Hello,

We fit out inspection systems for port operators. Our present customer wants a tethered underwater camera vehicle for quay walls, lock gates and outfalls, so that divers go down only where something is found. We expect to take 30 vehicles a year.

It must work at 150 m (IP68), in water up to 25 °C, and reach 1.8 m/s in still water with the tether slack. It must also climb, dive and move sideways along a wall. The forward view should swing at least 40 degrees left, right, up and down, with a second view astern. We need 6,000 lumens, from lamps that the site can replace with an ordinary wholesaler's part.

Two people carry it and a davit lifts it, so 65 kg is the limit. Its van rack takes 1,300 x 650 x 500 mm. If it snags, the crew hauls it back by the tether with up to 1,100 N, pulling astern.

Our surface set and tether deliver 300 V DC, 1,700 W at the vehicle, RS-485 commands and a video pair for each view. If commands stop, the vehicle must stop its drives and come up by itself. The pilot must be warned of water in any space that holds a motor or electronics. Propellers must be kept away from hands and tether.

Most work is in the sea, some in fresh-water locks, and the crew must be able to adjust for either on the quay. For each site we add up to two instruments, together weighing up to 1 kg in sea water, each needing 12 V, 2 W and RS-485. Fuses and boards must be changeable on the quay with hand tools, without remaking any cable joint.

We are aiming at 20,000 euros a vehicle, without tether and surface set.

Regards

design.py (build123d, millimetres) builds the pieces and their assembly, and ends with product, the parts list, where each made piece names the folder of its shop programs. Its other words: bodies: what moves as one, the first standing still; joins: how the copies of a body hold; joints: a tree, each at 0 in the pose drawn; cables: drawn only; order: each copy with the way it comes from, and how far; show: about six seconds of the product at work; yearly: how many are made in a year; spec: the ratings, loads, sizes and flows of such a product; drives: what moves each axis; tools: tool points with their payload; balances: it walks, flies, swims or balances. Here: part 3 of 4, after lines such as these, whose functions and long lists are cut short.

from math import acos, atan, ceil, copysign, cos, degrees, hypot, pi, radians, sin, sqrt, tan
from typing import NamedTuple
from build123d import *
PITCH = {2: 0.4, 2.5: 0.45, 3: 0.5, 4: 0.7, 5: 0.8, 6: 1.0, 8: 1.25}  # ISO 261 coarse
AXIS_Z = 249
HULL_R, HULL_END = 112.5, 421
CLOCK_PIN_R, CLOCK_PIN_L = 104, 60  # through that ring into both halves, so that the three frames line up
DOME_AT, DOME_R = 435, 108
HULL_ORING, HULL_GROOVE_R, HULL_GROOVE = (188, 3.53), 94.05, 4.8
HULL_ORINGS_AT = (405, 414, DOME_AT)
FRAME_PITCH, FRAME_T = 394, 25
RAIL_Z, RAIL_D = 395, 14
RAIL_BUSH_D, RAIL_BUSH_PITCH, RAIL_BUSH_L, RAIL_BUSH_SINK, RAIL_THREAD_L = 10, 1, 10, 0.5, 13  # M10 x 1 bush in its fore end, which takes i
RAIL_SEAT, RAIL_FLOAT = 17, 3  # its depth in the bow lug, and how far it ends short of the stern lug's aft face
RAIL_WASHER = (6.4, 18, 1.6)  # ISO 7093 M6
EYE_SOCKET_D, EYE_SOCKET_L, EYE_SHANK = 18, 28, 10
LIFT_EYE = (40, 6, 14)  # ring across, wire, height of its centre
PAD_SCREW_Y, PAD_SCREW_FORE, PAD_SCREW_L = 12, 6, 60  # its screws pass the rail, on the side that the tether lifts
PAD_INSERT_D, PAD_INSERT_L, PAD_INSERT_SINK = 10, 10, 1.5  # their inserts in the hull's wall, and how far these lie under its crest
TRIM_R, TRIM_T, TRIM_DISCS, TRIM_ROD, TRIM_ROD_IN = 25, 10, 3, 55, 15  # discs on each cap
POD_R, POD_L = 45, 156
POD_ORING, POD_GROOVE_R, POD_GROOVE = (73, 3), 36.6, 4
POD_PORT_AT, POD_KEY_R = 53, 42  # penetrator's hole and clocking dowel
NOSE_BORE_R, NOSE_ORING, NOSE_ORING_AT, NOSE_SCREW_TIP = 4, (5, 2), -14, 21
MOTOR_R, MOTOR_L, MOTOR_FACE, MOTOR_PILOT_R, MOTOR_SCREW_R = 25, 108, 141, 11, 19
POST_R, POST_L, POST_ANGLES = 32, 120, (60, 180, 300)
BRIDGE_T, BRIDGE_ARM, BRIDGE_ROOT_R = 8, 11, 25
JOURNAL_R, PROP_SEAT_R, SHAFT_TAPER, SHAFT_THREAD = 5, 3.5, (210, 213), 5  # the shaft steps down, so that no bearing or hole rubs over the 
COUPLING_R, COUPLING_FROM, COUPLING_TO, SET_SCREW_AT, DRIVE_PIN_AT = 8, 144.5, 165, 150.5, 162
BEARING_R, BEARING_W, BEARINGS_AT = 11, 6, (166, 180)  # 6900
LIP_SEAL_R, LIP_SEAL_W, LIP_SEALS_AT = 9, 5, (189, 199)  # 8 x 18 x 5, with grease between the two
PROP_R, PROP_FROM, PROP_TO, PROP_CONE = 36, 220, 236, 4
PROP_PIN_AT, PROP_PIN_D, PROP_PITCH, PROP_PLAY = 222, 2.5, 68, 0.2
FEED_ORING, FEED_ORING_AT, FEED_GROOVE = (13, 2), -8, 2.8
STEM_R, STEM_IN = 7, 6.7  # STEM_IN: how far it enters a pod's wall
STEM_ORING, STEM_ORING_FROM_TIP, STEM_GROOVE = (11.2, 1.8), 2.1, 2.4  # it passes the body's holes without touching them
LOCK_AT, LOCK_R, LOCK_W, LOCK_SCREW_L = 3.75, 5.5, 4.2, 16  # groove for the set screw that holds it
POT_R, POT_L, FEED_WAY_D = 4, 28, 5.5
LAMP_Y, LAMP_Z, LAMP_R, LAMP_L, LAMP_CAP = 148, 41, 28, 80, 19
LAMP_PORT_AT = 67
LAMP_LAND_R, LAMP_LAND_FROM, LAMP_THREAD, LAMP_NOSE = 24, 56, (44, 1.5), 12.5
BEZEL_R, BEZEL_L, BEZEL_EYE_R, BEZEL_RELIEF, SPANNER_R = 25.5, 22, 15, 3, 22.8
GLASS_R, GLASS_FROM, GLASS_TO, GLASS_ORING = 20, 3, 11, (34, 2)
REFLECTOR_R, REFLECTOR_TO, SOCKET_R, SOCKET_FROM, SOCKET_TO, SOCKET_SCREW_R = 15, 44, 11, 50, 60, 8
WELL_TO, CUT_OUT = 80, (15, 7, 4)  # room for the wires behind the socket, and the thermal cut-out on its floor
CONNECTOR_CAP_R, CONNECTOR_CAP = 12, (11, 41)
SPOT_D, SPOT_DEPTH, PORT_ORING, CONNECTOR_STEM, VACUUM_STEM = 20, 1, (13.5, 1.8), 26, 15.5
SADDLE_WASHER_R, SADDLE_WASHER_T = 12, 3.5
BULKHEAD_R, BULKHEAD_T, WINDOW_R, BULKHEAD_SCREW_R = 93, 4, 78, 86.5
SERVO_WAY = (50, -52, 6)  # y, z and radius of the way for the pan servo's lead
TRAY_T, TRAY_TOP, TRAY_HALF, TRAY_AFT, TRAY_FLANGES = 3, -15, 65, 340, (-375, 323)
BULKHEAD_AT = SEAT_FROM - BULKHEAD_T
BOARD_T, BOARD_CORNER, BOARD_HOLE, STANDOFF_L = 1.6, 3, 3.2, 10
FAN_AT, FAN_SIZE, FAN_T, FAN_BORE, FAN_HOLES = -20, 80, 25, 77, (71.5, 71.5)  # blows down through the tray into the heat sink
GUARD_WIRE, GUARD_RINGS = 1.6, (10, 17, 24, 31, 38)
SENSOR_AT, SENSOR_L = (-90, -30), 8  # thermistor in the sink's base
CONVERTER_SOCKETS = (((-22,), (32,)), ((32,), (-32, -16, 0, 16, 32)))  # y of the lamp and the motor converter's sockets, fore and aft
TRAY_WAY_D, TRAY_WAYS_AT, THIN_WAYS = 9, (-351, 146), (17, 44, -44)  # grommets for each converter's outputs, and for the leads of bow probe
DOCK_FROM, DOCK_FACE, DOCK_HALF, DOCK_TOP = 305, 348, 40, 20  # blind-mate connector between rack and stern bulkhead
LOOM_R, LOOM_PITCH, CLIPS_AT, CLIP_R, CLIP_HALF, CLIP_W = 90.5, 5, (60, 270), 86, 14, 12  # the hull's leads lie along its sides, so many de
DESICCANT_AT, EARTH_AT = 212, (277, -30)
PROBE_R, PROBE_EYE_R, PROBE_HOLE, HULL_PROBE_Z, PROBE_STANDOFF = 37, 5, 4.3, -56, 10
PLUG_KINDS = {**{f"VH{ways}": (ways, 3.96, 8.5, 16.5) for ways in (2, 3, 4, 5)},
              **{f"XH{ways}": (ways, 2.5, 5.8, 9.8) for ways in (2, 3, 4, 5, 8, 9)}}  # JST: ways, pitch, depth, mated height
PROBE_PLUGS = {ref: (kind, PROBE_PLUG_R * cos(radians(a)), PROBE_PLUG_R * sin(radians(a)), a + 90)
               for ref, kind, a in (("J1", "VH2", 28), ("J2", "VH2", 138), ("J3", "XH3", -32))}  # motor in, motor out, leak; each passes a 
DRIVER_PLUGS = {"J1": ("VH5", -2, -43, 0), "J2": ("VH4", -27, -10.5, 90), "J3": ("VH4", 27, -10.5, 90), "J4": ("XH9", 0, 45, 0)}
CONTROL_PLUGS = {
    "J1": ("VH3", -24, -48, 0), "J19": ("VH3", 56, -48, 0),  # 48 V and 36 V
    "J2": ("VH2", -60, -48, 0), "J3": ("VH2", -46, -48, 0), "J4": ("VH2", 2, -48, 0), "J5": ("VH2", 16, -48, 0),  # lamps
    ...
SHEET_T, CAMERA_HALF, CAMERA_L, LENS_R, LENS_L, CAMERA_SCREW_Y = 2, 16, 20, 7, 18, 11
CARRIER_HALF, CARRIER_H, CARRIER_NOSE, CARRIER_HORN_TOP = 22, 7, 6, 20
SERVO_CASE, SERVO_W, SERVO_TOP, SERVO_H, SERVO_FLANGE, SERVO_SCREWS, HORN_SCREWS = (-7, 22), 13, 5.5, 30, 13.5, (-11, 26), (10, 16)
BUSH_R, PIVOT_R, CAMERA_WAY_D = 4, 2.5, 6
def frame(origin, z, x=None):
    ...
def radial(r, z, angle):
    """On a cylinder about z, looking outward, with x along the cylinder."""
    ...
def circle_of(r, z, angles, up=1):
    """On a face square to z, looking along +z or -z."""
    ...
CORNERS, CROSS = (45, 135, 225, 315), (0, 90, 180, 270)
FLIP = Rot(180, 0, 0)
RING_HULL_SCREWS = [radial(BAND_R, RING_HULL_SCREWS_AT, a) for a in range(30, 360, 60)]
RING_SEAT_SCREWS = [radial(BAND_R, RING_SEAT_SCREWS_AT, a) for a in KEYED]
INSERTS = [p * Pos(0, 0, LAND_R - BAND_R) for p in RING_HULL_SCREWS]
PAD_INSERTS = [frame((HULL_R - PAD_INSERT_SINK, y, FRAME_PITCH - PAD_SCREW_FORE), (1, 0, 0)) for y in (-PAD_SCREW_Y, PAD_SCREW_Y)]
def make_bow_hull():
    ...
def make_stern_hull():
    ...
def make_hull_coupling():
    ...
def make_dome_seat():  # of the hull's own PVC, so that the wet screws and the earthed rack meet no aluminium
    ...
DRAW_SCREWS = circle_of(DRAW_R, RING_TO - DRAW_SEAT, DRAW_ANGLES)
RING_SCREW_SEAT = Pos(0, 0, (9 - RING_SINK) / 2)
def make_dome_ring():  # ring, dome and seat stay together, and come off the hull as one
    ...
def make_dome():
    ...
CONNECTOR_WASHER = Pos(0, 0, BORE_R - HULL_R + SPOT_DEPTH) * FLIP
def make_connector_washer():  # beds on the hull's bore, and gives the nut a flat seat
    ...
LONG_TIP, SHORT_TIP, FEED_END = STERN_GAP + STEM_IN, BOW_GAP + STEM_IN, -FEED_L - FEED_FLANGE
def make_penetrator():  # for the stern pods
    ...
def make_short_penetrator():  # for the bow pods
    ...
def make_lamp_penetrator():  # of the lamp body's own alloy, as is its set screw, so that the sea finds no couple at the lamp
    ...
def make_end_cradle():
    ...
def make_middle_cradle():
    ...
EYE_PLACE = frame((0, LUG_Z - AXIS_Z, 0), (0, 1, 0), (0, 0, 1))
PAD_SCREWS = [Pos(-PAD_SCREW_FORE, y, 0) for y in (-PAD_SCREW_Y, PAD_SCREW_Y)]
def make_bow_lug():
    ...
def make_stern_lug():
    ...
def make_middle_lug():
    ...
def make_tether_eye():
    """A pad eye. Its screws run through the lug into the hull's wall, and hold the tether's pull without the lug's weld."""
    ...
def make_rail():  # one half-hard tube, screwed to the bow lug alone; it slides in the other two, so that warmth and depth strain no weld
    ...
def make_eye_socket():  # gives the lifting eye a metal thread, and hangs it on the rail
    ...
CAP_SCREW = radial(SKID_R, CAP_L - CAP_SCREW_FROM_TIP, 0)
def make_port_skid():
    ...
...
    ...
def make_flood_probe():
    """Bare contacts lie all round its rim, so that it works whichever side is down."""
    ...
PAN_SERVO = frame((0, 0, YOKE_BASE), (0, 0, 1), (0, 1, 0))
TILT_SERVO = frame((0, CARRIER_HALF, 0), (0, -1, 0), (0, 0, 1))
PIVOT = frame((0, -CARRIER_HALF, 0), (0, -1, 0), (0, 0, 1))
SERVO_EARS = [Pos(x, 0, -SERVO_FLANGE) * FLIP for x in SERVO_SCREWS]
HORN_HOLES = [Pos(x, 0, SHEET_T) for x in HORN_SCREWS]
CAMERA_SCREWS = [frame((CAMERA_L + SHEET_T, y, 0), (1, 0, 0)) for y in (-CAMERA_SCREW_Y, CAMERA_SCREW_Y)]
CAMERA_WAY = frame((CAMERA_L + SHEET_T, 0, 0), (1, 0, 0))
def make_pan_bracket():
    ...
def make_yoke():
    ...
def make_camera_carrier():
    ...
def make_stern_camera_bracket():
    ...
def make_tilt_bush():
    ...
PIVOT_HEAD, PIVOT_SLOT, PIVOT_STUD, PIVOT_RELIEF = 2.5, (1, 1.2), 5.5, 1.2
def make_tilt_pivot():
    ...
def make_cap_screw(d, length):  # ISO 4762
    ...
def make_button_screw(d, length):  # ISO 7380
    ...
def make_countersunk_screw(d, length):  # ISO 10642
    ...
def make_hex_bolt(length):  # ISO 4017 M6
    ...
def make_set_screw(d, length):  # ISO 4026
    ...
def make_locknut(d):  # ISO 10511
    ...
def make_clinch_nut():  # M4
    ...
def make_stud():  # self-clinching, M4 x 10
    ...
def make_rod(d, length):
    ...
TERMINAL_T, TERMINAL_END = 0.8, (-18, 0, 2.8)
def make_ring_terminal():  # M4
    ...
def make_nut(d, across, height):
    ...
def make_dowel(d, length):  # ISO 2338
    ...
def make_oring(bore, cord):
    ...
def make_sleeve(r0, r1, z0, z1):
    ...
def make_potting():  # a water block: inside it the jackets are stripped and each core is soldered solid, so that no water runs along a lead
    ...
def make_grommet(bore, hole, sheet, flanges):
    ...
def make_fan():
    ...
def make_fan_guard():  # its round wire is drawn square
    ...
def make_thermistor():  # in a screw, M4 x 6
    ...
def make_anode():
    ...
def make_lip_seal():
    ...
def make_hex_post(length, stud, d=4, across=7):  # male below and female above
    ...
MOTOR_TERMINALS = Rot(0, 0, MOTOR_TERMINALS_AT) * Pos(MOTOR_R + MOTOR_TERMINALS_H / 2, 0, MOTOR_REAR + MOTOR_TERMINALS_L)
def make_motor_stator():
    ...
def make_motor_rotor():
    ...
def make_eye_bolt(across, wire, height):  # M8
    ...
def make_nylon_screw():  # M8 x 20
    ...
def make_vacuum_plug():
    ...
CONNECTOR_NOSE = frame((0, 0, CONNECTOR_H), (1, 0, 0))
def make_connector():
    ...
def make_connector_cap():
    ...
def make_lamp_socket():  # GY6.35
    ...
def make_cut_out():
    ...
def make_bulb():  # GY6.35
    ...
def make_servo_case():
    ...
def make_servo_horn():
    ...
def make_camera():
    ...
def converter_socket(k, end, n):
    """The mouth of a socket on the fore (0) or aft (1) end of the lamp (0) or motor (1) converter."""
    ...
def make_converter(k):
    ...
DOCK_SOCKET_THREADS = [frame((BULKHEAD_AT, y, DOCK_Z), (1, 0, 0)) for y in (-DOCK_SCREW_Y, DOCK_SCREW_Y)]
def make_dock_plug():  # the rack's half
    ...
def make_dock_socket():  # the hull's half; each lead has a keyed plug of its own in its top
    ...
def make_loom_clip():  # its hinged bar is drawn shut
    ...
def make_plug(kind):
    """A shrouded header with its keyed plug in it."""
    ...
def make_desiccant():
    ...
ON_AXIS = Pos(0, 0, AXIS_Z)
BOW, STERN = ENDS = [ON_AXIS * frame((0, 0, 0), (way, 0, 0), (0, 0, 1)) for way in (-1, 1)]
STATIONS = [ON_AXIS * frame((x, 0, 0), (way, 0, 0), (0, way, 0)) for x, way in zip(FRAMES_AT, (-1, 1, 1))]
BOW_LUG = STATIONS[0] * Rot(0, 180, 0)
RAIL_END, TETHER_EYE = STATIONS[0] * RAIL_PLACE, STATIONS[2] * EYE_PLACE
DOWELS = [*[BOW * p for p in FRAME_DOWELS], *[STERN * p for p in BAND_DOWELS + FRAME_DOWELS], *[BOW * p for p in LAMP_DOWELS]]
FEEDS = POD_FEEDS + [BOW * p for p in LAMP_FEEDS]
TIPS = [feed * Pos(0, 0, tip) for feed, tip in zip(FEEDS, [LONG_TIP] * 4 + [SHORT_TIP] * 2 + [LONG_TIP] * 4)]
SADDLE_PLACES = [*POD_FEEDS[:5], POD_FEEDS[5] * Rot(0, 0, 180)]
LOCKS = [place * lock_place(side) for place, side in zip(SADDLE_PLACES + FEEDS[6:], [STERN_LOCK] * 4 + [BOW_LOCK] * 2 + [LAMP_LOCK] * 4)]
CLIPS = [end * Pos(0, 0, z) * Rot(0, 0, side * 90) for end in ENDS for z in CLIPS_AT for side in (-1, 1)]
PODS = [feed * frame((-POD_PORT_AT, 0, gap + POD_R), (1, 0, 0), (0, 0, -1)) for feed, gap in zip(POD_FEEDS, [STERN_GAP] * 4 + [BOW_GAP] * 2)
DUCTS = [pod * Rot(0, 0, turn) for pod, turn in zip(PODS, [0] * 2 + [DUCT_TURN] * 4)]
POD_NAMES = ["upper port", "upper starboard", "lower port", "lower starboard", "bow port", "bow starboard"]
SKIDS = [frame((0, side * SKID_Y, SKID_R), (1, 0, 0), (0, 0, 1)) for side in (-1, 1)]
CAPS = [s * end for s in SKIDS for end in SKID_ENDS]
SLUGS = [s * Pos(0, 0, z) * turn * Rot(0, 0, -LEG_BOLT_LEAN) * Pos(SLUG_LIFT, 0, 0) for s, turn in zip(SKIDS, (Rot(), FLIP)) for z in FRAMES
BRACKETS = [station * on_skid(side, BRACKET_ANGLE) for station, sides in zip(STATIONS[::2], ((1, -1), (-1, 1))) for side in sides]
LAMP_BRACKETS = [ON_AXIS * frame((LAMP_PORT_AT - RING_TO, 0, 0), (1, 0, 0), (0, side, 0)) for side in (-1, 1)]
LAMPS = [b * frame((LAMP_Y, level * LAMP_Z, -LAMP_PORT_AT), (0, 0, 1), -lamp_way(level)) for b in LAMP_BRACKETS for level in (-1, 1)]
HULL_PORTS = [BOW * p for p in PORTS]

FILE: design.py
BULKHEADS = [ON_AXIS * frame((way * BULKHEAD_AT, 0, 0), (way, 0, 0), (0, way, 0)) for way in (-1, 1)]
RUNNER = BULKHEADS[1] * Pos(0, 0, TRAY_AFT - BULKHEAD_AT)
PROBES = [pod * Pos(0, 0, POST_FOOT - BOARD_T) for pod in PODS] + [place * HULL_PROBE for place in BULKHEADS[::-1]]
EYE, STERN_EYE = ON_AXIS * Pos(-DOME_AT, 0, 0), ON_AXIS * Pos(DOME_AT, 0, 0) * Rot(0, 0, 180)
SERVOS = [EYE * PAN_SERVO, EYE * TILT_SERVO]
BOARDS = {
    **{f"Flood probe-{k + 1}": (place, PROBE_PLUGS) for k, place in enumerate(PROBES[:6])},
    **{f"Flood probe-{k + 7}": (place, {"J3": PROBE_PLUGS["J3"]}) for k, place in enumerate(PROBES[6:])},
    **{f"Driver board-{k + 1}": (ON_AXIS * place, DRIVER_PLUGS) for k, place in enumerate(DRIVERS)},
    "Control board-1": (ON_AXIS * CONTROL, CONTROL_PLUGS),
}
PLUGS = {kind: [(board, place * Pos(x, y, BOARD_T) * Rot(0, 0, turn)) for board, (place, plugs) in BOARDS.items() for k, x, y, turn in plugs.values() if k == kind] for kind in PLUG_KINDS}


def at(places, part, *within):
    """Copies of part at each of places, or at each of the places within each."""
    return [place * inner * part for place in places for inner in within or [Pos()]]


def along(*heights):
    return [Pos(0, 0, z) for z in heights]


if __name__ == "__main__":
    assembly = Compound(children=[
        BOW * make_bow_hull(),  # Bow hull-1
        STERN * make_stern_hull(),  # Stern hull-1
        STERN * make_hull_coupling(),  # Hull coupling-1
        STERN * Pos(CLOCK_PIN_R, 0, -CLOCK_PIN_L / 2) * make_dowel(6, CLOCK_PIN_L),  # Clocking pin-1
        *at(ENDS, make_sleeve(2, 2.5, -8, 0), *INSERTS),  # Hull insert
        *at(CLIPS, make_loom_clip()),  # Loom clip
        *at(ENDS, make_dome_seat()),  # Dome seat
        *at(ENDS, make_oring(*HULL_ORING), *along(*HULL_ORINGS_AT)),  # Hull O-ring
        *at(ENDS, make_dome()),  # Dome
        *at(ENDS, make_dome_ring()),  # Dome ring
        *at(ENDS, make_countersunk_screw(4, 20), *[p * RING_SCREW_SEAT for p in RING_HULL_SCREWS + RING_SEAT_SCREWS]),  # Ring screw
        *at(ENDS, make_cap_screw(5, 60), *DRAW_SCREWS),  # Draw screw
        *at(FEEDS[:4], make_penetrator()),  # Penetrator
        *at(FEEDS[4:6], make_short_penetrator()),  # Short penetrator
        *at(FEEDS[6:], make_lamp_penetrator()),  # Lamp penetrator
        *at(FEEDS, make_oring(*FEED_ORING), *along(FEED_ORING_AT)),  # Penetrator O-ring
        *at(TIPS, make_oring(*STEM_ORING), *along(-STEM_ORING_FROM_TIP)),  # Stem O-ring
        *at(LOCKS[:6], make_set_screw(4, LOCK_SCREW_L)),  # Penetrator screw
        *at(LOCKS[6:], make_set_screw(4, LOCK_SCREW_L)),  # Lamp penetrator screw
        *at(TIPS[:6], make_potting()),  # Thruster lead potting
        *at(TIPS[6:], make_potting()),  # Lamp lead potting
        HULL_PORTS[0] * make_connector(),  # Power inlet-1
        *at(HULL_PORTS[1:4], make_connector()),  # Connector
        *at(HULL_PORTS[:4], make_connector_cap(), CONNECTOR_NOSE),  # Connector cap
        *at(HULL_PORTS[:4], make_connector_washer(), CONNECTOR_WASHER),  # Connector washer
        *at(HULL_PORTS[:4], make_nut(12, 18, 6), CONNECTOR_WASHER * Pos(0, 0, SADDLE_WASHER_T)),  # Connector nut
        HULL_PORTS[4] * make_vacuum_plug(),  # Vacuum plug-1
        *at(HULL_PORTS, make_oring(*PORT_ORING), *along(0.7)),  # Port O-ring

        *at(DOWELS, make_dowel(6, 12), *along(-6)),  # Frame dowel
        *at(STATIONS[::2], make_end_cradle()),  # End cradle
        STATIONS[1] * make_middle_cradle(),  # Middle cradle-1
        BOW_LUG * make_bow_lug(),  # Bow lug-1
        STATIONS[1] * make_middle_lug(),  # Middle lug-1
        STATIONS[2] * make_stern_lug(),  # Stern lug-1
        STERN * Pos(RAIL_Z - AXIS_Z, 0, 0) * make_rail(),  # Rail-1
        RAIL_END * Pos(0, 0, RAIL_SEAT - FRAME_T - RAIL_BUSH_SINK) * make_sleeve(3, RAIL_BUSH_D / 2, -RAIL_BUSH_L, 0),  # Rail bush-1
        RAIL_END * make_sleeve(RAIL_WASHER[0] / 2, RAIL_WASHER[1] / 2, 0, RAIL_WASHER[2]),  # Rail washer-1
        RAIL_END * Pos(0, 0, RAIL_WASHER[2]) * make_button_screw(6, 20),  # Rail screw-1

        STATIONS[1] * EYE_PLACE * make_eye_socket(),  # Eye socket-1
        STATIONS[1] * EYE_PLACE * make_eye_bolt(*LIFT_EYE),  # Lifting eye-1
        TETHER_EYE * make_tether_eye(),  # Tether eye-1
        *at([TETHER_EYE], make_button_screw(6, PAD_SCREW_L), *PAD_SCREWS),  # Tether eye screw
        *at([STERN], make_sleeve(3, PAD_INSERT_D / 2, -PAD_INSERT_L, 0), *PAD_INSERTS),  # Tether eye insert

        SKIDS[0] * make_port_skid(),  # Port skid-1
        SKIDS[1] * make_starboard_skid(),  # Starboard skid-1
        *at(CAPS, make_skid_cap()),  # Skid cap
        *at(CAPS, make_nylon_screw(), CAP_SCREW),  # Skid cap screw
        *at(CAPS, make_rod(6, TRIM_ROD), TRIM_FACE * Pos(0, 0, TRIM_ROD - TRIM_ROD_IN)),  # Trim rod
        *at(CAPS, make_trim_disc(), *[TRIM_FACE * Pos(0, 0, k * TRIM_T) for k in range(TRIM_DISCS)]),  # Trim disc
        *at(CAPS, make_sleeve(3.2, 6, 0, 1.6), TRIM_TOP),  # Trim washer
        *at(CAPS, make_locknut(6), TRIM_TOP * Pos(0, 0, 1.6)),  # Trim nut
        *at(SLUGS[::3], make_bow_ballast_slug()),  # Bow ballast slug
        *at(SLUGS[1:3] + SLUGS[4:], make_ballast_slug()),  # Ballast slug
        *at(SLUGS, make_cap_screw(8, 65), SLUG_BOLT),  # Skid bolt
        *at(BRACKETS, make_skid_bracket()),  # Skid bracket
        *at(BRACKETS, make_hex_bolt(16), BRACKET_SCREWS[0]),  # Bracket skid bolt
        *at(BRACKETS, make_hex_bolt(16), BRACKET_SCREWS[1]),  # Bracket leg bolt

        *at(SADDLE_PLACES[:4], make_stern_saddle()),  # Stern saddle
        *at(SADDLE_PLACES[4:], make_bow_saddle()),  # Bow saddle
        *at(PODS, make_pod_tube()),  # Pod tube
        *at(PODS, make_nose_cap()),  # Nose cap
        *at(PODS, make_nose_screw()),  # Nose screw
        *at(PODS, make_oring(*NOSE_ORING), *along(NOSE_ORING_AT)),  # Nose screw O-ring
        *at(PODS, make_oring(*POD_ORING), *along(*POD_ORINGS_AT)),  # Pod O-ring
        *at(DUCTS, make_tail_cone()),  # Tail cone
        *at(DUCTS, make_dowel(2, 8), Pos(POD_KEY_R, 0, POD_L - 4)),  # Tail dowel
        *at(DUCTS, make_anode(), ANODE),  # Anode
        *at(DUCTS, make_countersunk_screw(4, 12), ANODE),  # Anode screw
        *at(PODS, make_lip_seal(), *along(*LIP_SEALS_AT)),  # Shaft seal
        *at(PODS, make_lantern_ring()),  # Lantern ring
        *at(PODS, make_seal_washer()),  # Seal washer
        *at(PODS, make_sleeve(JOURNAL_R, 6.9, 0, BEARING_W), *along(*BEARINGS_AT)),  # Bearing inner ring
        *at(PODS, make_sleeve(7.2, BEARING_R, 0, BEARING_W), *along(*BEARINGS_AT)),  # Bearing outer ring
        *at(PODS, make_bearing_spacer()),  # Bearing spacer
        *at(PODS, make_propeller_shaft()),  # Propeller shaft
        *at(PODS, make_dowel(3, 14), radial(-7, DRIVE_PIN_AT, 90)),  # Drive pin
        *at(PODS, make_shaft_coupling()),  # Shaft coupling
        *at(PODS, make_set_screw(3, 4), SET_SCREW * Pos(0, 0, -0.5)),  # Set screw
        *at(PODS, make_motor_mount()),  # Motor mount
        *at(PODS, make_motor_stator()),  # Motor stator
        *at(PODS, make_motor_rotor()),  # Motor rotor
        *at(PODS, make_countersunk_screw(4, 10), *MOTOR_SCREWS),  # Motor screw
        *at(PODS, make_hex_post(POST_L, 14), *circle_of(POST_R, MOTOR_FACE, POST_ANGLES, -1)),  # Tie post
        *at(PODS, make_bridge(), *along(BRIDGE_FROM)),  # Bridge
        *at(PODS, make_countersunk_screw(4, 16), *circle_of(POST_R, BRIDGE_FROM, POST_ANGLES, -1)),  # Bridge screw
        *at(PODS, make_dowel(PROP_PIN_D, 16), radial(-8, PROP_PIN_AT, 90)),  # Propeller pin
        *at(PODS[0::2], make_left_propeller()),  # Left propeller
        *at(PODS[1::2], make_right_propeller()),  # Right propeller
        *at(PODS, make_propeller_cone()),  # Propeller cone
        *at(PODS, make_locknut(SHAFT_THREAD), *along(PROP_TO + PROP_CONE)),  # Propeller nut
        *at(DUCTS, make_duct_spider()),  # Duct spider
        *at(DUCTS, make_duct_grille()),  # Duct grille
        *at(DUCTS, make_duct()),  # Duct
        *at(DUCTS, make_countersunk_screw(3, 40), *DUCT_SCREWS),  # Duct screw

        *at(LAMP_BRACKETS, make_lamp_bracket()),  # Lamp bracket
        *at(LAMPS, make_lamp_shroud()),  # Lamp shroud
        *at(LAMPS, make_lamp_body()),  # Lamp body
        *at(LAMPS, make_cut_out()),  # Lamp cut-out
        *at(LAMPS, make_hex_post(WELL_TO - SOCKET_TO, 6, 2.5, 5), *SOCKET_POSTS),  # Socket post
        *at(LAMPS, make_lamp_socket()),  # Lamp socket
        *at(LAMPS, make_cap_screw(2.5, 10), *[p * Pos(0, 0, 5) for p in SOCKET_SCREWS]),  # Socket screw
        *at(LAMPS, make_bulb()),  # Halogen bulb
        *at(LAMPS, make_reflector()),  # Reflector
        *at(LAMPS, make_oring(*GLASS_ORING), *along((GLASS_TO + LAMP_NOSE) / 2)),  # Lamp O-ring
        *at(LAMPS, make_sleeve(0, GLASS_R, GLASS_FROM, GLASS_TO)),  # Lamp glass
        *at(LAMPS, make_lamp_bezel()),  # Lamp bezel

        ON_AXIS * make_tray(),  # Tray-1
        BULKHEADS[0] * make_bulkhead(),  # Bulkhead-1
        BULKHEADS[1] * make_stern_bulkhead(),  # Stern bulkhead-1
        RUNNER * make_runner(),  # Runner-1
        *at([RUNNER], make_button_screw(4, 16), *RUNNER_SCREWS),  # Runner screw
        ON_AXIS * make_dock_plug(),  # Dock plug-1
        ON_AXIS * make_dock_socket(),  # Dock socket-1
        *at([*[ON_AXIS * p * Pos(0, 0, TRAY_T) for p in DOCK_PLUG_SCREWS], *[BULKHEADS[1] * p for p in DOCK_SOCKET_SCREWS]], make_button_screw(4, 10)),  # Dock screw
        *at([ON_AXIS], make_grommet(5.5, TRAY_WAY_D, TRAY_T, 2), *TRAY_WAYS),  # Tray grommet
        *at([ON_AXIS], make_clinch_nut(), *TRAY_NUTS),  # Tray nut
        *at(BULKHEADS[:1], make_button_screw(4, 10), *TAB_SCREWS),  # Tray screw
        ON_AXIS * EARTH * Pos(0, 0, -TRAY_T) * make_stud(),  # Earth stud-1
        ON_AXIS * EARTH * make_ring_terminal(),  # Earth lug-1
        ON_AXIS * EARTH * Pos(0, 0, TERMINAL_T) * make_locknut(4),  # Earth nut-1
        *at(BULKHEADS, make_cap_screw(4, 16), *BULKHEAD_SCREWS),  # Seat screw
        ON_AXIS * CONVERTERS[0] * make_converter(0),  # Lamp converter-1
        ON_AXIS * CONVERTERS[1] * make_converter(1),  # Motor converter-1
        ON_AXIS * SINK * make_heat_sink(),  # Heat sink-1
        ON_AXIS * SINK * SENSOR * make_thermistor(),  # Thermistor-1
        *at([ON_AXIS * CONVERTER_TOPS[0]], make_button_screw(4, 8), *CONVERTER_SCREWS),  # Converter screw
        *at([ON_AXIS * CONVERTER_TOPS[1]], make_button_screw(4, 35), *CONVERTER_SCREWS),  # Heat sink screw
        *at([ON_AXIS * p for p in BOARD_POSTS], make_sleeve(1.5, 2.1, 0, STANDOFF_L), *along(-STANDOFF_L)),  # Board standoff
        *at([ON_AXIS * p for p in BOARD_POSTS], make_button_screw(3, 6), *along(BOARD_T)),  # Board screw
        *at([ON_AXIS], make_driver_board(), *DRIVERS),  # Driver board
        ON_AXIS * CONTROL * make_control_board(),  # Control board-1
        *at(PROBES, make_flood_probe()),  # Flood probe
        *at(PROBES[6:], make_hex_post(PROBE_STANDOFF, BULKHEAD_T), *[p * Pos(0, 0, -PROBE_STANDOFF) for p in PROBE_HOLES]),  # Probe post
        *at(PROBES[6:], make_button_screw(4, 8), *[p * Pos(0, 0, BOARD_T) for p in PROBE_HOLES]),  # Probe screw
        *at([place for _, place in PLUGS["VH2"]], make_plug("VH2")),  # Plug VH2
        *at([place for _, place in PLUGS["VH3"]], make_plug("VH3")),  # Plug VH3
        *at([place for _, place in PLUGS["VH4"]], make_plug("VH4")),  # Plug VH4
        *at([place for _, place in PLUGS["VH5"]], make_plug("VH5")),  # Plug VH5
        *at([place for _, place in PLUGS["XH2"]], make_plug("XH2")),  # Plug XH2
        *at([place for _, place in PLUGS["XH3"]], make_plug("XH3")),  # Plug XH3
        *at([place for _, place in PLUGS["XH4"]], make_plug("XH4")),  # Plug XH4
        *at([place for _, place in PLUGS["XH5"]], make_plug("XH5")),  # Plug XH5
        *at([place for _, place in PLUGS["XH8"]], make_plug("XH8")),  # Plug XH8
        *at([place for _, place in PLUGS["XH9"]], make_plug("XH9")),  # Plug XH9
        ON_AXIS * Pos(DESICCANT_AT, 0, TRAY_TOP - TRAY_T) * FLIP * make_desiccant(),  # Desiccant-1
        ON_AXIS * FAN * make_fan(),  # Fan-1
        ON_AXIS * FAN * Pos(0, 0, FAN_T) * make_fan_guard(),  # Fan guard-1
        *at([ON_AXIS * FAN * p for p in FAN_SCREWS], make_button_screw(4, 30), *along(FAN_T + GUARD_WIRE)),  # Fan screw
        BULKHEADS[0] * Pos(-SERVO_WAY[0], SERVO_WAY[1], BULKHEAD_T) * make_grommet(5, 2 * SERVO_WAY[2], BULKHEAD_T, 2),  # Grommet-1

        EYE * make_pan_bracket(),  # Pan bracket-1
        EYE * make_yoke(),  # Yoke-1
        EYE * make_camera_carrier(),  # Camera carrier-1
        EYE * PIVOT * make_tilt_bush(),  # Tilt bush-1
        EYE * PIVOT * make_tilt_pivot(),  # Tilt pivot-1
        EYE * PIVOT * Pos(0, 0, -SHEET_T) * FLIP * make_nut(3, 5.5, 2.4),  # Pivot nut-1
        STERN_EYE * make_stern_camera_bracket(),  # Stern camera bracket-1
        *at(SERVOS, make_servo_case()),  # Servo case
        *at(SERVOS, make_servo_horn()),  # Servo horn
        *at(SERVOS, make_cap_screw(2, 4), *[ear * Pos(0, 0, 2) for ear in SERVO_EARS]),  # Servo screw
        *at(SERVOS, make_cap_screw(2, 6), *HORN_HOLES),  # Horn screw
        *at([EYE, STERN_EYE], make_camera()),  # Camera
        *at([EYE, STERN_EYE], make_cap_screw(2.5, 6), *CAMERA_SCREWS),  # Camera screw
        *at([EYE, STERN_EYE], make_grommet(3, CAMERA_WAY_D, SHEET_T, 1), CAMERA_WAY),  # Camera lead bush
        *at(BULKHEADS, make_button_screw(4, 6), *[p * Pos(0, 0, SHEET_T) for p in FOOT_SCREWS]),  # Foot screw
    ])


# ---------------------------------------------------------------- the product
YELLOW, BLACK, STAINLESS = "#e6c800 plastic", "black plastic", "stainless steel"
ALUMINIUM, SHEET, A4, BRASS, ACETAL = "aluminium 6061-T6", "aluminium 5052-H32", "stainless steel 316", "brass C360", "acetal (POM)"


def copies(name, unit, each=1):
    """The names of the copies in one pod, lamp or end, counted from 0."""
    return [f"{name}-{unit * each + k + 1}" for k in range(each)]


def one(name, unit):
    return f"{name}-{unit + 1}"


def point(place, x=0, y=0, z=0):
    return (place * Pos(x, y, z)).position


def way(place, x=0, y=0, z=1):
    return (point(place, x, y, z) - place.position).normalized()


def thread(male, d, place, length, pitch=None):
    return {"male": male, "d": d, "pitch": pitch or PITCH[d], "from": point(place), "to": point(place, z=-length)}


def made(material, finish, *names):
    return {name: {"folder": name.lower().replace(" ", "_"), "material": material, "finish": finish} for name in names}


def standard(size, finish=STAINLESS):
    return {"bought": size, "finish": finish, **({"material": A4} if finish == STAINLESS else {})}


def unit(name, material, finish, grams, *threads):
    return {"bought": name, "material": material, "finish": finish, "grams": grams, **({"threads": list(threads)} if threads else {})}


def oring(size):
    return {"bought": "ORING {}x{}".format(*size), "material": "rubber NBR", "finish": "black rubber"}


MOTOR = "permanent-magnet DC motor 36 V 7 A 220 W, 0.42 N m at 5000 rpm, 50 x 108"
SERVO = "metal-gear servo 5 V 0.34 N m with potentiometer, 29 x 13 x 30"
pieces = {
    **made("PVC", YELLOW, "Bow hull", "Stern hull", "Hull coupling", "Dome seat", "Dome ring", "End cradle", "Middle cradle", "Bow lug", "Middle lug", "Stern lug",
           "Stern saddle", "Bow saddle", "Pod tube", "Duct", "Duct grille", "Lamp bracket", "Lamp shroud"),
    **made("PVC", BLACK, "Port skid", "Starboard skid", "Skid cap"),
    **made(ACETAL, BLACK, "Nose cap", "Tilt bush", "Runner"),
    **made("PA12", BLACK, "Duct spider"),
    **made("PA12", "dark grey plastic", "Left propeller", "Right propeller", "Connector washer"),
    **made(ALUMINIUM, "black anodised", "Tail cone", "Nose screw", "Lamp body", "Lamp bezel", "Lamp penetrator"),
    **made("aluminium 6063-T6", "aluminium", "Heat sink"),
    **made("phosphor bronze", "bronze", "Tether eye"),
    **made(ALUMINIUM, "aluminium", "Motor mount", "Bearing spacer", "Seal washer", "Reflector"),
    **made(SHEET, "aluminium", "Tray", "Bulkhead", "Stern bulkhead", "Pan bracket", "Yoke", "Camera carrier", "Stern camera bracket"),
    **made(A4, STAINLESS, "Penetrator", "Short penetrator", "Propeller shaft", "Bridge", "Skid bracket", "Tilt pivot"),
    **made(BRASS, "brass", "Rail", "Eye socket", "Lantern ring", "Shaft coupling", "Propeller cone"),
    **made("mild steel S235", "zinc steel", "Ballast slug", "Bow ballast slug", "Trim disc"),
    **made("FR4", "green", "Driver board", "Control board", "Flood probe"),
    "Dome": unit("flanged acrylic dome port 216 x 11, bored 194", "acrylic", "clear", 920),
    "Lamp glass": unit("borosilicate sight glass 40 x 8", "glass", "clear", 22),
    "Halogen bulb": unit("halogen bulb GY6.35 24 V 100 W", "glass", "clear", 3),
    "Lamp socket": unit("ceramic lamp holder GY6.35", "ceramic", "white ceramic", 9),
    "Lamp cut-out": unit("bimetal thermal cut-out 65 C, 48 V DC 6 A, self-resetting, 15 x 7 x 4", "ceramic", "white ceramic", 1.5),
    "Socket post": unit("hexagon spacer M2.5 x 20, male and female", "brass", "brass", 3, thread(True, 2.5, Pos(), 6), thread(False, 2.5, Pos(0, 0, WELL_TO - SOCKET_TO), 8)),
    "Motor stator": unit(MOTOR, "steel", "zinc steel", 780, *[thread(False, 4, p, 7) for p in circle_of(MOTOR_SCREW_R, MOTOR_FACE, CORNERS)]),
    "Motor rotor": unit(MOTOR, "steel", "steel", 320),
    "Shaft seal": unit("rotary pressure seal with carbon-filled PTFE lip 8 x 18 x 5, 25 bar, pv 100 bar m/s", "PTFE", BLACK, 2),
    "Tie post": unit("hexagon spacer M4 x 120, male and female", "aluminium", "aluminium", 14, thread(True, 4, Pos(), 14), thread(False, 4, Pos(0, 0, POST_L), 8)),
    "Probe post": unit("hexagon spacer M4 x 10, male and female", "brass", "brass", 3, thread(True, 4, Pos(), BULKHEAD_T), thread(False, 4, Pos(0, 0, PROBE_STANDOFF), 8)),
    "Lifting eye": unit("aluminium bronze eye bolt M8 x 10, eye 28", "bronze", "bronze", 31, thread(True, 8, Pos(), EYE_SHANK)),
    "Tether eye insert": unit("self-tapping threaded insert M6, outside M10 x 1.25, 10 long", A4, STAINLESS, 3.5, thread(True, PAD_INSERT_D, Pos(), PAD_INSERT_L, -1.25),
                              thread(False, 6, Pos(), PAD_INSERT_L)),
    "Anode": unit("zinc button anode 20 x 5, countersunk for M4", "zinc", "zinc steel", 10),
    "Skid cap screw": unit("nylon slotted cheese-head screw M8 x 20", "PA6", BLACK, 2, thread(True, 8, Pos(), 20)),
    "Vacuum plug": unit("test plug M8 with O-ring groove", "aluminium", "black anodised", 7, thread(True, 8, Pos(), VACUUM_STEM)),
    "Earth lug": unit("ring terminal M4 for 1.5 mm2", "copper", "tin", 1),
    # the inlet's contacts differ from the others', so that the tether's supply fits no signal port
    **{name: unit(f"right-angle underwater bulkhead connector M12 x 1.5, {kind}", "brass", "brass", 70, thread(True, 12, Pos(0, 0, -10), CONNECTOR_STEM - 10, 1.5),
                  thread(True, 16, CONNECTOR_NOSE * Pos(0, 0, CONNECTOR_CAP[0] + 13), 13, 1.5))
       for name, kind in (("Power inlet", "DC power inlet, 3 pins, 600 V 10 A"), ("Connector", "8 ways, 300 V 5 A"))},
    "Thruster lead potting": unit("epoxy potting compound, poured round the bared cores", "epoxy", BLACK, 2),
    "Lamp lead potting": unit("epoxy potting compound 180 C, poured round the bared cores", "epoxy", BLACK, 2),
    "Dock plug": unit("blind-mate rack connector, floating plug, 20 power contacts 10 A, 300 V pair with leading earth, 50 signal contacts, 10 mm wipe", "PBT-GF30", BLACK, 170,
                      *[thread(False, 4, p, 8) for p in DOCK_PLUG_SCREWS]),
    "Dock socket": unit("blind-mate rack connector, shrouded socket with two guide pins, 20 power contacts 10 A, 300 V pair with leading earth, 50 signal contacts, 10 mm wipe",
                        "PBT-GF30", BLACK, 170, *[thread(False, 4, p, 8) for p in DOCK_SOCKET_THREADS]),
    "Rail bush": unit("slotted reducing bush, M6 inside, M10 x 1 outside, 10 long", "brass", "brass", 4, thread(True, RAIL_BUSH_D, Pos(), RAIL_BUSH_L, RAIL_BUSH_PITCH),
                      thread(False, 6, Pos(), RAIL_BUSH_L)),
    "Rail washer": unit("large washer ISO 7093 M6, 6.4 x 18 x 1.6", A4, STAINLESS, 2.8),
    "Loom clip": unit("self-adhesive flat cable clip 45 x 12", "PA6", "white plastic", 3),
    "Tray grommet": unit("rubber grommet for hole 9, sheet 3, bore 5.5", "rubber NBR", "black rubber", 0.4),
    "Grommet": unit("rubber grommet for hole 12, sheet 4, bore 5", "rubber NBR", "black rubber", 0.7),
    "Camera lead bush": unit("rubber cable bush for hole 6, bore 3", "rubber NBR", "black rubber", 0.1),
    "Fan": unit("fan 12 V 3 W, 80 x 80 x 25, 80 m3/h, 60 Pa", "PBT-GF30", BLACK, 85),  # frame and rotor are drawn as one
    "Fan guard": unit("wire guard for 80 mm fan", "steel", "chrome", 16),
    "Thermistor": unit("screw-in NTC thermistor 10 kohm, M4 x 6, insulated, with lead", "aluminium", "aluminium", 2, thread(True, 4, Pos(), 6)),
    "Connector cap": unit("locking cap M16 x 1.5 for underwater connector", ACETAL, BLACK, 14, thread(False, 16, Pos(0, 0, CONNECTOR_CAP[0] + 15), 15, 1.5)),
    **{name: unit(f"isolated DC-DC converter power supply 300 V to {volts} V {watts} W, 96% efficient, fused, with constant-current limit and thermal cut-out, conduction cooled",
                  "aluminium", "black anodised", 780, *[thread(False, 4, p, 8) for p in CONVERTER_SCREWS])
       for name, volts, watts in (("Lamp converter", 48, 500), ("Motor converter", 36, 1100))},
    **{f"Plug {kind}": unit(f"JST {kind[:2]} connector, {kind[2:]} ways, header and keyed plug", "PA6", "white plastic", PLUG_KINDS[kind][0] / 2) for kind in PLUG_KINDS},
    "Desiccant": unit("silica gel pack 100 x 54 x 14, self-adhesive", "aluminium", "aluminium", 55),
    "Servo case": unit(SERVO, "ABS", BLACK, 20),
    "Servo horn": unit(SERVO, "aluminium", "aluminium", 2, *[thread(False, 2, Pos(x, 0, 0), 4) for x in HORN_SCREWS]),
    "Camera": unit("colour video camera 12 V 1.5 W with 4 mm lens, 32 x 32", "aluminium", BLACK, 45, *[thread(False, 2.5, p * Pos(0, 0, -SHEET_T), 6) for p in CAMERA_SCREWS]),
    "Hull O-ring": oring(HULL_ORING), "Pod O-ring": oring(POD_ORING), "Nose screw O-ring": oring(NOSE_ORING), "Penetrator O-ring": oring(FEED_ORING), "Port O-ring": oring(PORT_ORING),
    "Lamp O-ring": {**oring(GLASS_ORING), "material": "rubber FKM"}, "Stem O-ring": {**oring(STEM_ORING), "material": "rubber FKM"},
    "Bearing inner ring": standard("BEARING 6900", "steel"), "Bearing outer ring": standard("BEARING 6900", "steel"),  # balls and shields are left out
    "Frame dowel": standard("ISO2338 6x12"), "Tail dowel": standard("ISO2338 2x8"), "Drive pin": standard("ISO2338 3x14"), "Propeller pin": standard("ISO2338 2.5x16"),
    "Ring screw": standard("ISO10642 M4x20"), "Motor screw": standard("ISO10642 M4x10"), "Duct screw": standard("ISO10642 M3x40"),
    "Skid bolt": standard("ISO4762 M8x65"), "Seat screw": standard("ISO4762 M4x16"), "Socket screw": standard("ISO4762 M2.5x10"), "Fan screw": standard("ISO7380 M4x30"),
    "Servo screw": standard("ISO4762 M2x4"), "Horn screw": standard("ISO4762 M2x6"), "Camera screw": standard("ISO4762 M2.5x6"),
    "Bracket skid bolt": standard("ISO4017 M6x16"), "Bracket leg bolt": standard("ISO4017 M6x16"),
    "Trim rod": standard("ROD M6x55"), "Trim washer": standard("ISO7089 M6"), "Trim nut": standard("ISO7040 M6"),
    "Connector nut": standard("ISO4035 M12x1.5"), "Clocking pin": standard("ISO2338 6x60"), "Hull insert": standard("INSERT M4x8", "brass"), "Draw screw": standard("ISO4762 M5x60"),
    "Penetrator screw": standard("ISO4026 M4x16"), "Rail screw": standard("ISO7380 M6x20"), "Runner screw": standard("ISO7380 M4x16"), "Dock screw": standard("ISO7380 M4x10"),
    "Lamp penetrator screw": {**standard("ISO4026 M4x16", "black anodised"), "material": ALUMINIUM},
    "Tether eye screw": standard("ISO7380 M6x60"), "Anode screw": standard("ISO10642 M4x12"), "Heat sink screw": standard("ISO7380 M4x35"),
    "Tray nut": standard("CLINCH M4", "zinc steel"), "Earth stud": standard("STUD M4x10", "zinc steel"), "Earth nut": standard("ISO10511 M4"),
    "Bridge screw": standard("ISO10642 M4x16"), "Tray screw": standard("ISO7380 M4x10"), "Converter screw": standard("ISO7380 M4x8"), "Probe screw": standard("ISO7380 M4x8"),
    "Foot screw": standard("ISO7380 M4x6"), "Board screw": standard("ISO7380 M3x6"),
    "Set screw": standard("ISO4026 M3x4"), "Propeller nut": standard("ISO7040 M5"), "Pivot nut": standard("ISO4032 M3"), "Board standoff": standard("STANDOFF M3x10", "zinc steel"),
}
pieces["Nose screw"]["threads"] = [thread(True, 6, Pos(0, 0, NOSE_SCREW_TIP), 12)]
pieces["Bridge"]["threads"] = [thread(False, 6, Pos(0, 0, BRIDGE_T), BRIDGE_T)]
pieces["Lamp body"]["threads"] = [thread(True, LAMP_THREAD[0], Pos(0, 0, BEZEL_L + 1), BEZEL_L + 1 - LAMP_NOSE, LAMP_THREAD[1])]
pieces["Lamp bezel"]["threads"] = [thread(False, LAMP_THREAD[0], Pos(0, 0, BEZEL_L), BEZEL_L - GLASS_TO - BEZEL_RELIEF, LAMP_THREAD[1])]
pieces["Tilt pivot"]["threads"] = [thread(True, 3, Pos(0, 0, -PIVOT_RELIEF), PIVOT_STUD - PIVOT_RELIEF)]

PROPELLERS = [one(("Left propeller", "Right propeller")[k % 2], k // 2) for k in range(6)]
SADDLES = copies("Stern saddle", 0, 4) + copies("Bow saddle", 0, 2)
SKID_TUBES = ["Port skid-1", "Starboard skid-1"]
CRADLES, LUGS, FRAME_SEATS = ["End cradle-1", "Middle cradle-1", "End cradle-2"], ["Bow lug-1", "Middle lug-1", "Stern lug-1"], ["Bow hull-1", "Hull coupling-1", "Stern hull-1"]
PLUGS_ON = {board: [one(f"Plug {kind}", k) for kind, plugs in PLUGS.items() for k, (on, _) in enumerate(plugs) if on == board] for board in BOARDS}
POTTINGS = copies("Thruster lead potting", 0, 6) + copies("Lamp lead potting", 0, 4)
PENETRATORS = copies("Penetrator", 0, 4) + copies("Short penetrator", 0, 2) + copies("Lamp penetrator", 0, 4)
LOCK_SCREWS = copies("Penetrator screw", 0, 6) + copies("Lamp penetrator screw", 0, 4)
HULLS = ["Bow hull-1", "Stern hull-1"]
PORT_FITTINGS = ["Power inlet-1", *copies("Connector", 0, 3), "Vacuum plug-1"]
THRUSTERS = [f"{name} thruster" for name in POD_NAMES]

bodies = {
    "hull": ["Bow hull-1"],
    **{f"{name} rotor": [PROPELLERS[k], *copies("Bearing inner ring", k, 2),
                         *[one(p, k) for p in ("Motor rotor", "Shaft coupling", "Set screw", "Drive pin", "Propeller shaft", "Propeller pin", "Propeller cone", "Propeller nut")]]
       for k, name in enumerate(POD_NAMES)},
    "yoke": ["Yoke-1", "Servo horn-1", *copies("Horn screw", 0, 2), "Tilt bush-1", "Servo case-2", *copies("Servo screw", 1, 2)],
    "camera": ["Camera carrier-1", "Servo horn-2", *copies("Horn screw", 1, 2), "Tilt pivot-1", "Pivot nut-1", "Camera-1", *copies("Camera screw", 0, 2), "Camera lead bush-1"],
}

# Screws that go into metal are set with threadlocker, and the wet ones in aluminium, except the anodes', with insulating paste; neither has a join of its own
joins = [
    ["Bow hull-1", "Hull coupling-1", "glue"], ["Stern hull-1", "Hull coupling-1", "glue"],
    *[[plate, seat, "glue"] for plates in (CRADLES, LUGS) for plate, seat in zip(plates, FRAME_SEATS)],
    *[[saddle, on, "glue"] for k, saddle in enumerate(SADDLES) for on in ("Stern hull-1" if k < 4 else "Bow hull-1", one("Pod tube", k))],
    *[[one("Lamp bracket", k), on, "glue"] for k in range(2) for on in ("Bow hull-1", *copies("Lamp shroud", k, 2))],
    ["Desiccant-1", "Tray-1", "glue"],  # a self-adhesive pad, peeled off to change it
    *[[clip, hull, "glue"] for k, hull in enumerate(HULLS) for clip in copies("Loom clip", k, 2 * len(CLIPS_AT))],
    *[[potting, penetrator, "glue"] for potting, penetrator in zip(POTTINGS, PENETRATORS)],
    *[[one("Lamp cut-out", k), one("Lamp body", k), "glue"] for k in range(4)],  # with heat-conducting adhesive
    *[[one("Duct grille", k), one("Duct", k), "glue"] for k in range(6)],
    *[[insert, hull, "press"] for k, hull in enumerate(HULLS) for insert in copies("Hull insert", k, len(INSERTS))],
    ["Clocking pin-1", "Hull coupling-1", "press"], *[[dowel, "Bow hull-1", "press"] for dowel in copies("Frame dowel", 3, 2)],
    ["Camera lead bush-1", "Camera carrier-1", "press"], ["Camera lead bush-2", "Stern camera bracket-1", "press"],  # rubber, squeezed into a hole of its own size
    *[[dowel, seat, "press"] for k, seat in enumerate(FRAME_SEATS) for dowel in copies("Frame dowel", k, 2)],
    *[[one("Tail dowel", k), one("Tail cone", k), "press"] for k in range(6)],
    # the bearings' seats are ground to k5 and the seals are sold oversize; both are drawn at their nominal size
    *[[part, one("Propeller shaft", k), "press"] for k in range(6) for part in (one("Drive pin", k), one("Propeller pin", k), *copies("Bearing inner ring", k, 2))],
    *[[seal, one("Tail cone", k), "press"] for k in range(6) for seal in copies("Shaft seal", k, 2)],
    *[[one("Halogen bulb", k), one("Lamp socket", k), "press"] for k in range(4)],  # spring contacts grip its pins, and it pulls out by hand
    *[[fastener, "Tray-1", "press"] for fastener in (*copies("Board standoff", 0, len(BOARD_POSTS)), *copies("Tray nut", 0, 4), "Earth stud-1")],
    ["Tilt bush-1", "Yoke-1", "press"],
    *[[plug, board, "solder"] for board, plugs in PLUGS_ON.items() for plug in plugs],  # only the header is soldered; the plug drawn with it pulls out
]


# Supply: the surface case sends 300 V DC, 5.7 A and an earth down the tether to the Power inlet. Its latching stop button cuts this, and so every drive;
#   its insulation monitor cuts it too, at 10 mA to earth. Case and tether are left out, and the connectors wear their caps
#   The earth goes to the inlet's shell and, through the dock's leading contact, to its own stud on the Tray and so to the converters' cases. Both converters isolate; nothing behind them is over 48 V.
#   48 V, 9 A from the Lamp converter: the Control board, which warms the lamps through resistors for 1.2 s at most and then passes them 8.4 A. A cut-out in each lamp opens its string at 65 C, as it must in air.
#   36 V, 30 A from the Motor converter: the three Driver boards. The controller holds the six motors to 30 A together, and each to 9 A for ten seconds and to 7 A after that.
#   12 V, 0.9 A from the Control board: both cameras, the fan, the lamp switches' gate drivers, and each accessory port through a 0.2 A limiter of its own.
#   5 V, 1 A from it: servos and logic. Both come from 48 V or 36 V, whichever stands higher.
# Heat: at full power the rack gives off 85 W, which the fan and the hull's wall carry to the sea with the air 27 K above it. The Motor converter's 46 W raise its Heat sink 14 K more,
#   to 71 C in water of 30 C. The Thermistor there warns the pilot at 75 C, and from 80 C the controller throttles the motors; the converter's own cut-out is at 90 C.
# Dock: every lead that is fixed in the hull runs aft along its side and is plugged into the Dock socket, with the stern end held 80 off the hull.
#   The rack is wired on the bench to the Dock plug, and connects itself, earth first, as the bow end is drawn home.
# Motors: 7 A, each on its own synchronous MOSFET bridge with a 10 A fuse in a holder. Driver board-1: upper stern pair, -2: lower stern pair, -3: bow pair.
#   A shunt in each motor's lead gives its true current, and at 11 A the board trips by itself. Duty and current give the speed, and the controller stops a motor that has stalled for two seconds.
#   A four-core cable runs from each driver through dock and penetrator to the pod's Flood probe: two cores go on to the motor, two bring back the leak signal on a plug of their own.
#   The ballast rights the vehicle with 18 N m at most. So the controller gives the bow pair 35 N each (15 N when opposed), and sets the upper stern pair against the lower to cancel their 7 N m of pitch.
# Control board: a nine-core cable to each driver board (speed, direction, current and leak of both motors); a lead to the fan, the Thermistor and each servo, camera and lamp
#   (two 24 V lamps in series on each side) and to the hull's Flood probe-7 (stern) and -8 (bow); RS-485 and video to Connector-1; limited 12 V and a second RS-485 pair for accessories on Connector-2 and -3.
#   Its watchdog stops all six motors half a second after the last command, and the vehicle floats up.
def bent(d, *corners, body="hull"):
    """Points along straight runs between the corners, with a bend of three diameters' radius at each."""
    ways = [(b - a).normalized() for a, b in zip(corners, corners[1:])]
    points = [(corners[0], ways[0])]
    for corner, before, after in zip(corners[1:], ways, ways[1:]):
        lead = 3.08 * d * tan(radians(before.get_angle(after)) / 2)
        points += [(corner - before * lead, before), (corner + after * lead, after)]
    points.append((corners[-1], ways[-1]))
    return [[body, p, w] for k, (p, w) in enumerate(points) if k == 0 or (p - points[k - 1][0]).length > 0.5]


def cable(d, colour, *corners):
    return {"d": d, "finish": f"{colour} rubber", "through": bent(d, *corners)}


def rack(x, y, z):
    return Vector(x, y, AXIS_Z + z)


def plug(board, ref):
    place, plugs = BOARDS[board]
    kind, x, y, _ = plugs[ref]
    return point(place, x, y, BOARD_T + PLUG_KINDS[kind][3])


def down_to(board, ref, height):
    top = plug(board, ref)
    return [rack(top.X, top.Y, height), top]


def round_hull(x, r, angle):
    return rack(x, r * sin(radians(angle)), r * cos(radians(angle)))


def converter_port(k, end, n):
    return point(ON_AXIS * CONVERTERS[k], *converter_socket(k, end, n))


def through_tray(n, low, high):
    x, y, _ = TRAY_WAYS[n].position
    return [rack(x, y, low), rack(x, y, high)]


def supply(d, k, n, board, ref, height, *by):
    """From an output, fore on the lamp converter and aft on the motor converter, up through the tray to a board, by way of any x, y."""
    first, port = k * (len(CONVERTER_SOCKETS[0][0]) + len(THIN_WAYS)), converter_port(k, k, n)
    return cable(d, "red", port, *through_tray(first + n, port.Z - AXIS_Z, height), *[rack(x, y, height) for x, y in by], *down_to(board, ref, height))


def arch(side, n):
    """Into the top of the Dock socket; straightened, it lets the stern end stand off the hull."""
    x, y = ARCH_FROM + n * ARCH_PITCH, side * ARCH_YS[n % 2]
    return [rack(x, side * ARCH_SPRING, ARCH_TOP), rack(x, y, ARCH_TOP), rack(x, y, DOCK_TOP)]


def loom(d, colour, start, inside, lane):
    """From the inner end of a connector or penetrator aft through the clips to the dock. Lane 0 is the highest."""
    side = copysign(1, start.Y)
    angle, over = side * (90 + (lane - 2) * LOOM_PITCH), arch(side, lane)
    return cable(d, colour, start, inside, round_hull(inside.X + LOOM_JOIN, LOOM_R, angle), round_hull(over[0].X, LOOM_R, angle), *over)


def hull_lead(k):
    """From the potting of a penetrator to the dock."""
    start, side = TIPS[k] * Pos(0, 0, -POT_L), (-1, 1)[k % 2]
    if k >= 4:
        d, colour, lane = (POD_LEAD, "black", 4) if k < 6 else (LAMP_LEAD, "white", 2 if start.position.Z > AXIS_Z else 3)
        return loom(d, colour, start.position, point(FEEDS[k], z=FEED_END - 3.1 * d), lane)
    inside, (spring, *rest) = point(FEEDS[k], z=FEED_END - 3.1 * POD_LEAD), arch(side, 6 - k // 2)
    if k < 2:
        return cable(POD_LEAD, "black", start.position, inside, round_hull(inside.X + 14, 84, side * 38), rest[0] + Vector(0, 0, 28), rest[1])
    return cable(POD_LEAD, "black", start.position, inside, Vector(spring.X, inside.Y, inside.Z), spring, *rest)


def pod_leads(k):
    """They loop beside the motor, so that the motor can be drawn out of its tube before it is unplugged."""
    pod, probe, tip = PODS[k], one("Flood probe", k), POD_R - STEM_IN
    motor = [(*PROBE_PLUGS["J1"][1:3], LOOP_TO), (29, -8, LOOP_TO), (29, -8, LOOP_TO - 28), (27.5, -1.7, POD_PORT_AT), (tip, -1.7, POD_PORT_AT)]
    leak = [(*PROBE_PLUGS["J3"][1:3], LOOP_TO + 12), (34, 2.2, LOOP_TO + 12), (34, 2.2, LOOP_TO - 18), (32, 2.2, POD_PORT_AT), (tip, 2.2, POD_PORT_AT)]
    onward = [point(pod, *PROBE_PLUGS["J2"][1:3], MOTOR_TERMINALS.position.Z + 13), point(pod * MOTOR_TERMINALS, z=13), point(pod * MOTOR_TERMINALS)]
    return [cable(3.5, "black", plug(probe, "J1"), *[point(pod, *p) for p in motor]), cable(2, "grey", plug(probe, "J3"), *[point(pod, *p) for p in leak]),
            cable(3.5, "red", plug(probe, "J2"), *onward)]


def lamp_wires(k):
    """One core goes to the socket, the other by way of the cut-out."""
    tip, top = HULL_R + LONG_TIP - hypot(LAMP_Y, LAMP_Z), WELL_TO - CUT_OUT[2]
    runs = [((-tip, 0, LAMP_PORT_AT - 1.5), (5, 0, LAMP_PORT_AT - 1.5), (5, 0, SOCKET_TO)), ((-tip, 0, LAMP_PORT_AT + 1.5), (5, 0, LAMP_PORT_AT + 1.5), (5, 0, top)),
            ((-5, 0, top), (-5, 0, SOCKET_TO))]
    return [cable(1.5, "white silicone", *[point(LAMPS[k], *p) for p in run]) for run in runs]


def from_dock(d, colour, row, column, height, board, ref):
    x, y = DOCK_FROM + DOCK_WAYS * (row + 0.7), DOCK_WAYS * (column - 2.5)
    return cable(d, colour, rack(x, y, DOCK_TOP), rack(x, y, height), *down_to(board, ref, height))


def probe_lead(probe, x, height, *onward):
    """From a probe in the bilge along the hull to x, and up."""
    top = plug(probe, "J3")
    return cable(2.5, "grey", top, Vector(x, top.Y, top.Z), rack(x, top.Y, height), *onward)


POD_LEAD, LAMP_LEAD, LOOP_TO, LOOM_JOIN, DOCK_WAYS, MAIN = 5, 3, 118, 65, 13, "Control board-1"
UNDER_RACK = converter_port(1, 1, 0).Z - AXIS_Z
ARCH_FROM, ARCH_PITCH, ARCH_SPRING, ARCH_TOP, ARCH_YS = 355, 5.5, 62, 52, (12, 28)
# row and column on the Dock plug, and height above the axis
MOTOR_WAYS = ((2, 0, 54), (1, 0, 49), (2, 4, 50), (1, 2, 38), (2, 5, 57), (0, 3, 39))
LAMP_WAYS = ((2, 2, 43), (2, 1, 38), (0, 1, 35), (0, 0, 32))
SIGNAL_WAYS = ((2, 3, 45), (1, 4, 42), (1, 5, 38), (0, 4, 34), (0, 5, 29))
cables = [
    # in the hull
    *[loom(d, colour, point(port, z=-CONNECTOR_STEM), point(port, z=-CONNECTOR_STEM - 3.5 * d), lane)
      for port, (d, colour, lane) in zip(HULL_PORTS, ((5, "orange", 1), (4, "blue", 0), (4, "blue", 0), (4, "blue", 1)))],
    *[hull_lead(k) for k in range(len(FEEDS))],
    *[lead for k in range(6) for lead in pod_leads(k)],
    *[wire for k in range(4) for wire in lamp_wires(k)],
    # on the stern bulkhead
    cable(3, "black", point(STERN_EYE, CAMERA_L), rack(403, 0, 0), rack(403, 0, 48), rack(380, 0, 48), rack(380, 0, DOCK_TOP)),
    probe_lead("Flood probe-7", 361, TRAY_TOP),
    # on the rack
    cable(5, "orange", rack(333, 0, TRAY_TOP), rack(333, 0, UNDER_RACK), converter_port(1, 1, 4) + Vector(120, 0, 0), converter_port(1, 1, 4)),
    cable(5, "orange", converter_port(1, 0, 0), converter_port(1, 0, 0) - Vector(12, 0, 0), converter_port(0, 1, 0) + Vector(12, 0, 0), converter_port(0, 1, 0)),
    cable(3, "green", rack(DOCK_FROM, EARTH_AT[1], TRAY_TOP + TERMINAL_END[2]), point(ON_AXIS * EARTH, *TERMINAL_END)),
    supply(5, 0, 0, MAIN, "J1", 27), supply(3, 1, 2, MAIN, "J19", 22, (30, 0), (-80, -25)),
    *[supply(5, 1, n, one("Driver board", k), "J1", 28) for k, n in enumerate((0, 3, 1))],
    *[from_dock(POD_LEAD, "black", *route, one("Driver board", k // 2), ("J2", "J3")[k % 2]) for k, route in enumerate(MOTOR_WAYS)],
    *[from_dock(LAMP_LEAD, "white", *route, MAIN, ref) for route, ref in zip(LAMP_WAYS, ("J2", "J3", "J4", "J5"))],
    *[from_dock(d, colour, *route, MAIN, ref) for route, (d, colour, ref) in zip(SIGNAL_WAYS, ((3, "black", "J12"), (4, "blue", "J13"), (4, "blue", "J14"), (4, "blue", "J15"), (2.5, "grey", "J16")))],
    *[cable(4, "grey", *down_to(MAIN, ref, height)[::-1], *down_to(one("Driver board", k), "J4", height)) for k, (ref, height) in enumerate((("J7", 17), ("J6", 50), ("J8", 18)))],
    cable(2.5, "black", point(ON_AXIS * FAN, -FAN_SIZE / 2, 12, FAN_T - 5), point(ON_AXIS * FAN, -FAN_SIZE / 2 - 8, 12, FAN_T - 5), rack(-90, 15, 25), *down_to(MAIN, "J18", 25)),
    cable(2, "grey", point(ON_AXIS * SINK * SENSOR, z=SENSOR_L), rack(FAN_AT + SENSOR_AT[0], SENSOR_AT[1], UNDER_RACK), *through_tray(3, UNDER_RACK, 14), *down_to(MAIN, "J21", 14)),
    probe_lead("Flood probe-8", TRAY_WAYS[1].position.X, 14, *down_to(MAIN, "J17", 14)),
    cable(2.5, "black", point(SERVOS[0], SERVO_CASE[1], 0, -28), point(SERVOS[0], SERVO_CASE[1] + 12, 0, -28), point(EYE, 18, *SERVO_WAY[:2]), point(EYE, 50, *SERVO_WAY[:2]),
          *through_tray(2, SERVO_WAY[1], 14), *down_to(MAIN, "J9", 14)),
    {"d": 2.5, "finish": "black rubber", "through": [*bent(2.5, point(SERVOS[1], SERVO_CASE[1], 0, -28), point(EYE, 0, CARRIER_HALF + 28, 36), point(EYE, 0, 25, 46), body="yoke"),
                                                     *bent(2.5, point(EYE, 60, 0, 55), point(EYE, 125, 0, 58), point(EYE, 125, 20, 42), *down_to(MAIN, "J10", 42))]},
    {"d": 3, "finish": "black rubber", "through": [*bent(3, point(EYE, CAMERA_L), point(EYE, CAMERA_L + 5), body="camera"),
                                                   *bent(3, point(EYE, 85, -8, 35), point(EYE, 145, -8, 50), point(EYE, 145, 30, 40), *down_to(MAIN, "J11", 36))]},
]


def put(names, place, travel, x=0, y=0, z=1):
    """One step: the copies come in from that direction of the place."""
    return {"put": [names] if isinstance(names, str) else names, "from": way(place, x, y, z), "travel": travel}


def pour(name):
    return {"put": [name], "in_place": "poured"}


def each(name, first, places, travel):
    return [put(one(name, first + k), place, travel) for k, place in enumerate(places)]


def group(name, first, *steps):
    return {"group": name, "steps": [{"put": [first] if isinstance(first, str) else first}, *steps]}


def board_group(board):
    return group(board.lower(), board, put(PLUGS_ON[board], BOARDS[board][0], 30))
